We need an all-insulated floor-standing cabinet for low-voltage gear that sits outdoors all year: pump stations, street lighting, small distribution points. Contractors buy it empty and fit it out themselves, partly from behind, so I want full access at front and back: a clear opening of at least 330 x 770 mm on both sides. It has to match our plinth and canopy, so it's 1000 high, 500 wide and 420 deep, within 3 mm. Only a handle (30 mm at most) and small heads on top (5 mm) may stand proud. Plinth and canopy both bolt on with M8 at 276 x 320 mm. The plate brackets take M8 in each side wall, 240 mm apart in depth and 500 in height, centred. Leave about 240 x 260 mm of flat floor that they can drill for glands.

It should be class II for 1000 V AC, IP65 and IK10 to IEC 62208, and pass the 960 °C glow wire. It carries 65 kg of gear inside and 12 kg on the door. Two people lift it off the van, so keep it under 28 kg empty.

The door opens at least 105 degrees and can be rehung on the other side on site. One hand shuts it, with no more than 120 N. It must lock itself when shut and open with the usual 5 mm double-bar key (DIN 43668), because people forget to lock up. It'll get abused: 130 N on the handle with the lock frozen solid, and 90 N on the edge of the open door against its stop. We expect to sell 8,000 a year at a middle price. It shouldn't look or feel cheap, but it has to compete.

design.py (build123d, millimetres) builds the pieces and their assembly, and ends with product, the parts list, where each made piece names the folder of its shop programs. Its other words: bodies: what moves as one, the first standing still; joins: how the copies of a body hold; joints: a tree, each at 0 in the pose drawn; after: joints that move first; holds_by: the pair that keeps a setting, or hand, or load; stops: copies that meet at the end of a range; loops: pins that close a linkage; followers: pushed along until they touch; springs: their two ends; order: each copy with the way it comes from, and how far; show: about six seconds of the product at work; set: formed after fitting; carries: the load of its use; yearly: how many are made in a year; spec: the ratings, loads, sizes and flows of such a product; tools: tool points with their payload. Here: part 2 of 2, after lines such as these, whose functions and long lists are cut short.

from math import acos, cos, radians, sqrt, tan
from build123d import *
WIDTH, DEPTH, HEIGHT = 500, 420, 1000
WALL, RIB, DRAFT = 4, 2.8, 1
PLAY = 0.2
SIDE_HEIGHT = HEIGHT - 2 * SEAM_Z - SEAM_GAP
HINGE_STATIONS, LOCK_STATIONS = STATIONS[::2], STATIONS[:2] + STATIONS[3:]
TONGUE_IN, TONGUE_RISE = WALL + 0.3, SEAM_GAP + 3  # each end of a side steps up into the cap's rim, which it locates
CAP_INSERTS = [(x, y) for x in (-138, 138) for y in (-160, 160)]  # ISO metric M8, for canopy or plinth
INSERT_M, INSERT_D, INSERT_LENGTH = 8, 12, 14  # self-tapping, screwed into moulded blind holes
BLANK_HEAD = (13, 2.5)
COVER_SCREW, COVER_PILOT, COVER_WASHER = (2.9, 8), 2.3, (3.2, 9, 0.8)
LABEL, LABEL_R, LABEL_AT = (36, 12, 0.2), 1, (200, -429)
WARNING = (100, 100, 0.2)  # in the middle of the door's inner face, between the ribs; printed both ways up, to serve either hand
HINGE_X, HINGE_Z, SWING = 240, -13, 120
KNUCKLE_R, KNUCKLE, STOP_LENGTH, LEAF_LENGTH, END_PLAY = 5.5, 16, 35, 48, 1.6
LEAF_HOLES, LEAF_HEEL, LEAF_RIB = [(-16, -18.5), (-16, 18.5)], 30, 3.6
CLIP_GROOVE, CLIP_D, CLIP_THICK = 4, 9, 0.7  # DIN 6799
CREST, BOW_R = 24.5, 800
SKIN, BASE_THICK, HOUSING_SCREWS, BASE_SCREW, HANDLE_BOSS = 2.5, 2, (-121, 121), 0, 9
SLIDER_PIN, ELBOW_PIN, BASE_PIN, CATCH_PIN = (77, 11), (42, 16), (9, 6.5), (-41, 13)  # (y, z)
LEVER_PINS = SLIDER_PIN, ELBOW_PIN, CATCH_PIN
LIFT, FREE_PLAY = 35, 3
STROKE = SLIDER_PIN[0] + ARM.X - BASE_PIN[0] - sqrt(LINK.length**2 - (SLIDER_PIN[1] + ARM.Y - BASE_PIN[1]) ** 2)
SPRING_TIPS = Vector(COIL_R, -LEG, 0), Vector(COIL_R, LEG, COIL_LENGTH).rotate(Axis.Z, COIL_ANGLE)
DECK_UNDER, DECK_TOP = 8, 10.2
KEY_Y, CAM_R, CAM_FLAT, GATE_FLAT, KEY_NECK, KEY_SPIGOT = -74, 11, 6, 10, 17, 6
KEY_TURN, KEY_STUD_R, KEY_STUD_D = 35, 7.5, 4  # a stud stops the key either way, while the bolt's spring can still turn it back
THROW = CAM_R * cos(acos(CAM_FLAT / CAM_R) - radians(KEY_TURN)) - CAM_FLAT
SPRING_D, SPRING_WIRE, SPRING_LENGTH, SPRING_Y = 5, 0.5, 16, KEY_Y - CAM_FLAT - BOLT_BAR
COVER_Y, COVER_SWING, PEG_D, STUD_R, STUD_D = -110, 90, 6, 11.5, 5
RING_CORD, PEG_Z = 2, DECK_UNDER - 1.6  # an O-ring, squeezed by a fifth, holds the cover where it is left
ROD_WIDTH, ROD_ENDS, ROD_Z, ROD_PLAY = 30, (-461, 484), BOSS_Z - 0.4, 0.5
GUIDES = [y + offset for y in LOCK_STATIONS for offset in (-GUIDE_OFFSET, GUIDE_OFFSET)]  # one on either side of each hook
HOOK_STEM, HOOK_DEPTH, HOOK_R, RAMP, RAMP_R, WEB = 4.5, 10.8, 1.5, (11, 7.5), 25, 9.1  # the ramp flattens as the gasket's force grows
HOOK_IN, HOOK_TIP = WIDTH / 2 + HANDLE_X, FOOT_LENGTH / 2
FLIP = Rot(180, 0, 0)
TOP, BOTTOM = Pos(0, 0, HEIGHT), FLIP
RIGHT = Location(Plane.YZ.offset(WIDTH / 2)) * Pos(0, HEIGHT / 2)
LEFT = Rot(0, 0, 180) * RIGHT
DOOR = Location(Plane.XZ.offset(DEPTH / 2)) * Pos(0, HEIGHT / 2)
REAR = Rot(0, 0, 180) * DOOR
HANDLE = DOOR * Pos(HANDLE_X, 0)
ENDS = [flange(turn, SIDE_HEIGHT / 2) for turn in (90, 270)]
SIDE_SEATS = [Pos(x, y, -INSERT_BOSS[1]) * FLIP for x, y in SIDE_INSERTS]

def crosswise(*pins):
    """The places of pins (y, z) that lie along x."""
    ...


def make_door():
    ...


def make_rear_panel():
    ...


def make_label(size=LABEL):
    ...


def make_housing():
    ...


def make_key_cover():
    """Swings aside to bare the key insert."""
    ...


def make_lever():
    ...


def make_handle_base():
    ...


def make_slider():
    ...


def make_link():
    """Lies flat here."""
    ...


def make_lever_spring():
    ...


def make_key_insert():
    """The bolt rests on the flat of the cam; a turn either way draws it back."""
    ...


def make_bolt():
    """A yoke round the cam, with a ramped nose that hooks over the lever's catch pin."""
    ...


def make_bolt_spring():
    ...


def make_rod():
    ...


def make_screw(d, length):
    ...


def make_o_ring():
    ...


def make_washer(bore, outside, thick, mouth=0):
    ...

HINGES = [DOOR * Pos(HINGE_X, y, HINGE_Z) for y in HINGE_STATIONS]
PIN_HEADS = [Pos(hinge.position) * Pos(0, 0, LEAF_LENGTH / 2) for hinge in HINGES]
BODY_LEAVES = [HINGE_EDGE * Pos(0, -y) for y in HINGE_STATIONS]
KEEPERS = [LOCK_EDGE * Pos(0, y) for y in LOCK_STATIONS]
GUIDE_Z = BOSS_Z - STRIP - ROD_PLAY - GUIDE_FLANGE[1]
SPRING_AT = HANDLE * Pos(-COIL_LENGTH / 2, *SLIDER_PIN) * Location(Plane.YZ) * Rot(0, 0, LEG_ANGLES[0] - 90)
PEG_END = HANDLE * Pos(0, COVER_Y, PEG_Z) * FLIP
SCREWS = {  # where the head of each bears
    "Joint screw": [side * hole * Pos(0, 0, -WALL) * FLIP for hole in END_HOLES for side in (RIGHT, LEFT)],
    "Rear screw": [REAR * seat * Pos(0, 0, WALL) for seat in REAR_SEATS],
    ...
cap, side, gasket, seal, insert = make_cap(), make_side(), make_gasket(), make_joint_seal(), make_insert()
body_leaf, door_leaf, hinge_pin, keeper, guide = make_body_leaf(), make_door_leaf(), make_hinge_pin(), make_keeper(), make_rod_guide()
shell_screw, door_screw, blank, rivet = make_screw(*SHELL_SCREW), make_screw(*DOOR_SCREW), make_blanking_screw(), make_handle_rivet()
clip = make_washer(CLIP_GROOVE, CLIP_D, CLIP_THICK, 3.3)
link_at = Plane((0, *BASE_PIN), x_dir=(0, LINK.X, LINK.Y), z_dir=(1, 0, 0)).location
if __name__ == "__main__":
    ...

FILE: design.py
    assembly = Compound(children=[
        BOTTOM * cap,  # Cap-1
        TOP * cap,  # Cap-2
        RIGHT * side,  # Side-1
        LEFT * side,  # Side-2
        *[place * end * seal for end in ENDS for place in (RIGHT, LEFT)],  # Joint seal
        *[place * Pos(at) * insert for place in (BOTTOM, TOP) for at in CAP_INSERTS],  # Insert
        *[place * seat * insert for place in (RIGHT, LEFT) for seat in SIDE_SEATS],  # Insert
        *[TOP * Pos(at) * blank for at in CAP_INSERTS],  # Blanking screw
        REAR * make_rear_panel(),  # Rear panel-1
        DOOR * make_door(),  # Door-1
        *[place * Pos(0, 0, -WALL) * gasket for place in (DOOR, REAR)],  # Gasket
        DOOR * Pos(LABEL_AT) * make_label(),  # Label-1
        DOOR * Pos(0, 0, -WALL) * FLIP * make_label(WARNING),  # Warning-1
        *[place * body_leaf for place in BODY_LEAVES],  # Body leaf
        *[place * door_leaf for place in HINGES],  # Door leaf
        *[place * hinge_pin for place in PIN_HEADS],  # Hinge pin
        *[place * Pos(0, 0, -LEAF_LENGTH - PLAY - CLIP_THICK) * clip for place in PIN_HEADS],  # Pin clip
        HANDLE * make_housing(),  # Housing-1
        HANDLE * make_handle_base(),  # Handle base-1
        HANDLE * make_lever(),  # Lever-1
        HANDLE * make_slider(),  # Slider-1
        HANDLE * link_at * make_link(),  # Link-1
        *[HANDLE * place * rivet for place in crosswise(*LEVER_PINS, BASE_PIN)],  # Handle pin
        SPRING_AT * make_lever_spring(),  # Lever spring-1
        HANDLE * Pos(0, KEY_Y) * make_key_insert(),  # Key insert-1
        HANDLE * make_bolt(),  # Bolt-1
        HANDLE * Pos(0, SPRING_Y, BASE_THICK + SPRING_D / 2) * Rot(90, 0, 0) * make_bolt_spring(),  # Bolt spring-1
        HANDLE * make_key_cover(),  # Key cover-1
        HANDLE * Pos(0, COVER_Y, (PEG_Z + DECK_UNDER) / 2) * make_o_ring(),  # O-ring-1
        PEG_END * make_washer(*COVER_WASHER),  # Washer-1
        PEG_END * Pos(0, 0, COVER_WASHER[2]) * make_screw(*COVER_SCREW),  # Cover screw-1
        HANDLE * Pos(0, 0, ROD_Z) * make_rod(),  # Rod-1
        *[HANDLE * Pos(0, y, GUIDE_Z) * guide for y in GUIDES],  # Rod guide
        *[place * keeper for place in KEEPERS],  # Keeper
        *[place * shell_screw for place in SCREWS["Joint screw"]],  # Joint screw
        *[place * shell_screw for place in SCREWS["Rear screw"]],  # Rear screw
        *[place * shell_screw for place in SCREWS["Keeper screw"]],  # Keeper screw
        *[place * shell_screw for place in SCREWS["Hinge screw"]],  # Hinge screw
        *[place * door_screw for place in SCREWS["Leaf screw"]],  # Leaf screw
        *[place * door_screw for place in SCREWS["Handle screw"]],  # Handle screw
        *[place * door_screw for place in SCREWS["Guide screw"]],  # Guide screw
        *[place * door_screw for place in SCREWS["Rod screw"]],  # Rod screw
    ])


def copies(name, last, first=1):
    return [f"{name}-{n}" for n in range(first, last + 1)]


def made(name, material, finish, **more):
    return {name: {"folder": name.lower().replace(" ", "_"), "material": material, "finish": finish, **more}}


def point(*xyz, frame=HANDLE):
    return list((frame * Pos(*xyz)).position)


def driven(name, first=1, last=None):
    """Steps that drive these screws, one by one, each along its own axis."""
    places = list(enumerate(SCREWS[name], 1))[first - 1:last]
    return [{"put": [f"{name}-{n}"], "from": list(place.z_axis.direction), "travel": 25} for n, place in places]


def joint_screws(*numbers):
    """These are brought in through the rear opening."""
    places = {n: SCREWS["Joint screw"][n - 1] for n in numbers}
    return [{"put": [f"Joint screw-{n}"], "path": [list(place.z_axis.direction * 30), [-place.position.X, 0, 0], [0, DEPTH, 0]]} for n, place in places.items()]


def behind_door(y):
    """The way from a hinge pin's axis, at that height on the door, up between leaves and gasket and out over the side."""
    past_leaves, over_side = LEAF_HEEL + CLIP_D / 2, SIDE_HEIGHT / 2 + TONGUE_RISE + 6
    return [[-past_leaves, 0, 0], [0, 0, over_side - y], [0, DEPTH, 0]]


def with_inserts(panel, first, way):
    return [{"put": [panel]}, put(copies("Insert", first + 3, first), way)]


def side_group(k, inward, fitting, count, screw):
    return {"group": f"side {k}", "steps": [*with_inserts(f"Side-{k}", 4 * k + 5, inward), put(f"Joint seal-{k}", ABOVE), put(f"Joint seal-{k + 2}", BELOW),
                                            put(copies(fitting, count), FRONT), *driven(screw)]}


def put(names, way, travel=30):
    return {"put": names if isinstance(names, list) else [names], "from": way, "travel": travel}


GREY = "#c5c9c7 plastic"  # RAL 7035
FRONT, BACK, ABOVE, BELOW, EAST, WEST = [0, -1, 0], [0, 1, 0], [0, 0, 1], [0, 0, -1], [1, 0, 0], [-1, 0, 0]
UNLOCKED = {"cover": COVER_SWING, "key": KEY_TURN}

product = {
    "name": "Floor-standing polyester enclosure",
    "yearly": 8000,
    "pieces": {  # the gaskets are polyurethane, the joint seals EPDM sponge, the polyamide a grade that bears sunlight
        **made("Cap", "SMC", GREY), **made("Side", "SMC", GREY), **made("Door", "SMC", GREY), **made("Rear panel", "SMC", GREY),
        **made("Gasket", "foam", "dark grey foam"), **made("Joint seal", "foam", "dark grey foam"), **made("Label", "PET", "white plastic"),
        **made("Warning", "PET", "white plastic"),
        **made("Body leaf", "zinc", "zinc"), **made("Door leaf", "zinc", "zinc"), **made("Hinge pin", "stainless steel 304", "stainless steel"),
        **made("Housing", "PA6-GF30", GREY), **made("Handle base", "PA6-GF30", GREY), **made("Lever", "PA6-GF30", GREY),
        **made("Key cover", "PA6-GF30", GREY), **made("Rod guide", "PA6-GF30", GREY),
        **made("Slider", "zinc", "zinc"), **made("Link", "zinc", "zinc"), **made("Bolt", "zinc", "zinc"), **made("Key insert", "zinc", "chrome"),
        **made("Lever spring", "stainless spring steel 301", "stainless steel"), **made("Bolt spring", "stainless spring steel 301", "stainless steel"),
        **made("Rod", "mild steel S235", "zinc steel"), **made("Keeper", "mild steel S235", "zinc steel"),
        "Insert": {"bought": "self-tapping threaded insert M8 x 14", "material": "brass", "finish": "brass", "grams": 7,
                   "threads": [{"male": False, "d": INSERT_M, "pitch": 1.25, "from": [0, 0, 0], "to": [0, 0, -INSERT_LENGTH]},
                               {"male": True, "d": INSERT_D, "pitch": -1.5, "from": [0, 0, 0], "to": [0, 0, -INSERT_LENGTH]}]},
        "Blanking screw": {"bought": "polyamide blanking screw M8 x 10", "material": "PA6", "finish": GREY, "grams": 1,
                           "threads": [{"male": True, "d": INSERT_M, "pitch": 1.25, "from": [0, 0, 0], "to": [0, 0, -10]}]},
        **{name: {"bought": "TAPPING 4.8x19", "material": "stainless steel 304"} for name in ("Joint screw", "Rear screw", "Keeper screw", "Hinge screw")},
        **{name: {"bought": "TAPPING 4.2x13", "material": "stainless steel 304"} for name in ("Leaf screw", "Handle screw", "Guide screw", "Rod screw")},
        "Cover screw": {"bought": "TAPPING 2.9x8", "material": "stainless steel 304"},
        "Handle pin": {"bought": "countersunk semi-tubular rivet 4 x 20", "material": "stainless steel 304", "finish": "stainless steel", "grams": 1.9, "set": True},
        "Pin clip": {"bought": "DIN6799 4", "material": "stainless steel 304"},
        "Washer": {"bought": "large washer ISO 7093, 3.2 x 9 x 0.8", "material": "stainless steel 304", "finish": "stainless steel", "grams": 0.35},
        "O-ring": {"bought": "ORING 6x2", "material": "rubber EPDM"},
    },
    "bodies": {
        "cabinet": ["Cap-1"],
        "door": ["Door-1", "Gasket-1", "Label-1", "Warning-1", "Housing-1", "Handle base-1", "Handle pin-4", "Bolt spring-1", "O-ring-1", *copies("Door leaf", 3),
                 *copies("Leaf screw", 6), *copies("Hinge pin", 3), *copies("Pin clip", 3), *copies("Handle screw", 3),
                 *copies("Rod guide", 8), *copies("Guide screw", 8)],
        "rod": ["Slider-1", "Rod-1", "Lever spring-1", *copies("Rod screw", 2)],
        "lever": ["Lever-1", *copies("Handle pin", 3)],
        "link": ["Link-1"],
        "bolt": ["Bolt-1"],
        "key": ["Key insert-1"],
        "cover": ["Key cover-1", "Washer-1", "Cover screw-1"],
    },
    "joins": [
        *[[name, f"Side-{k % 2 + 1}", "glue"] for k, name in enumerate(copies("Joint seal", 4))],
        ["Gasket-1", "Door-1", "glue"], ["Gasket-2", "Rear panel-1", "glue"], ["Label-1", "Door-1", "glue"], ["Warning-1", "Door-1", "glue"],
        *[[name, "Lever-1", "stake"] for name in copies("Handle pin", 3)], ["Handle pin-4", "Handle base-1", "stake"],
    ],
    "joints": [
        {"name": "door", "type": "hinge", "on": "cabinet", "moves": "door", "at": list(HINGES[1].position), "axis": ABOVE, "range": [0, SWING],
         "after": {**UNLOCKED, "lift": LIFT}},
        {"name": "cover", "type": "hinge", "on": "door", "moves": "cover", "at": point(0, COVER_Y, DECK_TOP), "axis": BACK, "range": [0, COVER_SWING],
         "holds_by": ["O-ring-1", "Washer-1"]},
        {"name": "key", "type": "hinge", "on": "door", "moves": "key", "at": point(0, KEY_Y, DECK_UNDER), "axis": BACK, "range": [-KEY_TURN, KEY_TURN],
         "after": {"cover": COVER_SWING}},
        {"name": "bolt", "type": "slide", "on": "door", "moves": "bolt", "at": point(0, KEY_Y, DECK_UNDER), "axis": BELOW, "range": [0, THROW]},
        {"name": "rod", "type": "slide", "on": "door", "moves": "rod", "at": point(0, *SLIDER_PIN), "axis": BELOW, "range": [0, STROKE], "after": UNLOCKED},
        # The lever's pin has FREE_PLAY in the slider, so that the lever opens 3 degrees further before the rod is right down
        {"name": "lift", "type": "hinge", "on": "rod", "moves": "lever", "at": point(0, *SLIDER_PIN), "axis": WEST, "range": [0, LIFT], "after": UNLOCKED},
        {"name": "link", "type": "hinge", "on": "door", "moves": "link", "at": point(0, *BASE_PIN), "axis": EAST},
    ],
    "loops": [{"between": ["link", "lever"], "at": point(0, *ELBOW_PIN), "axis": EAST}],
    "followers": [{"joint": "bolt", "between": ["Bolt-1", "Key insert-1"], "toward": -1}],
    "stops": [
        {"joint": "door", "at": SWING, "between": ["Door leaf-2", "Body leaf-2"]},
        {"joint": "cover", "at": 0, "between": ["Key cover-1", "Housing-1"]},
        {"joint": "cover", "at": COVER_SWING, "between": ["Key cover-1", "Housing-1"]},
        *[{"joint": "key", "at": turn, "between": ["Key insert-1", "Handle base-1"]} for turn in (-KEY_TURN, KEY_TURN)],
        {"joint": "lift", "at": 0, "between": ["Slider-1", "Handle base-1"]},  # pushed on, the lever's cheeks land on the base's lugs
        {"joint": "lift", "at": LIFT, "between": ["Slider-1", "Handle base-1"]},
    ],
    "springs": [
        {"copy": "Lever spring-1", "from": ["rod", point(SPRING_TIPS[0], frame=SPRING_AT)], "to": ["lever", point(SPRING_TIPS[1], frame=SPRING_AT)]},
        {"copy": "Bolt spring-1", "from": ["door", point(0, SPRING_Y - SPRING_LENGTH, BASE_THICK + SPRING_D / 2)],
         "to": ["bolt", point(0, SPRING_Y, BASE_THICK + SPRING_D / 2)]},
    ],
    "order": [
        *with_inserts("Cap-1", 1, BELOW),
        side_group(1, WEST, "Body leaf", 3, "Hinge screw"), put("@side 1", ABOVE), *joint_screws(7, 9, 11),
        {"group": "door", "steps": [
            {"put": ["Door-1"]}, put("Gasket-1", BACK), put("Label-1", FRONT), put("Warning-1", BACK),
            {"group": "handle", "steps": [
                {"put": ["Handle base-1"]}, put("Slider-1", FRONT), put("Lever spring-1", FRONT), put("Link-1", FRONT), put("Handle pin-4", WEST),
                put("Bolt-1", FRONT), put("Key insert-1", FRONT), put("Bolt spring-1", FRONT),
                put("Lever-1", FRONT), put(copies("Handle pin", 3), WEST),
                {"group": "housing", "steps": [{"put": ["Housing-1"]}, put("Key cover-1", FRONT), put("O-ring-1", BACK), put("Washer-1", BACK), put("Cover screw-1", BACK)]},
                put("@housing", FRONT)]},
            put("@handle", FRONT), *driven("Handle screw"),
            put("Rod-1", BACK), *driven("Rod screw"), put(copies("Rod guide", 8), BACK), *driven("Guide screw"),
            put(copies("Door leaf", 3), BACK), *driven("Leaf screw")]},
        put("@door", FRONT),
        *[{"put": [f"Hinge pin-{n}"], "path": [[0, 0, LEAF_LENGTH + 4], *behind_door(y + 30)]} for n, y in enumerate(HINGE_STATIONS, 1)],
        *[{"put": [f"Pin clip-{n}"], "path": behind_door(y - 30)} for n, y in enumerate(HINGE_STATIONS, 1)],
        side_group(2, EAST, "Keeper", 4, "Keeper screw"), {"put": ["@side 2"], "path": [[0, 0, HOOK_TIP - HOOK_STEM - 2], [0, 40, 0], [-100, 0, 0]]}, *joint_screws(8, 10, 12),
        {"group": "top", "steps": [*with_inserts("Cap-2", 5, ABOVE), put(copies("Blanking screw", 4), ABOVE)]},
        {"put": ["@top"], "path": [[0, 0, TONGUE_RISE], [0, 30, 0], [0, 0, 80]]}, *joint_screws(1, 2, 3, 4, 5, 6),
        {"group": "rear", "steps": [{"put": ["Rear panel-1"]}, put("Gasket-2", FRONT)]},
        put("@rear", BACK), *driven("Rear screw"),
    ],
    # It stands by itself while empty; it is bolted to its plinth before the door is loaded
    "carries": [{"on": copies("Insert", 16, 9), "newtons": 750}, {"on": ["Door-1"], "newtons": 150}],
    "spec": {
        "size": [WIDTH, DEPTH + CREST, HEIGHT + BLANK_HEAD[1]], "grams": 24800, "ip": 65, "cooling": "natural air",
        "volts": 1000, "hz": 50, "bil_kv": 8,  # of the gear that it may house; it carries no current itself
        "use": "outdoor", "celsius": [-35, 90],
        "mates": [[name, "M8"] for name in ("Insert-1", "Insert-5", "Insert-9", "Insert-13")] + [["Key insert-1", "double-bar key 5"]],
        "swap": {"pull": FRONT, "grip": "Lever-1", "release": "key", "live": False, "tools": True},  # the door swings open, then comes off its pins
        "work": [{"drive": "lift", "by": "hand", "out": "rod", "travel": round(STROKE), "newtons": 290}],
        "loads": [{"joint": "door", "newtons": 100}, {"joint": "lift", "newtons": 150}],
    },
    "show": [
        {"move": {"cover": COVER_SWING}, "seconds": 0.7}, {"move": {"key": KEY_TURN}, "seconds": 0.6}, {"move": {"lift": LIFT}, "seconds": 1},
        {"move": {"door": SWING}, "seconds": 2}, {"move": {"door": 0}, "seconds": 1.4}, {"move": {"lift": 0}, "seconds": 0.6},
    ],
}
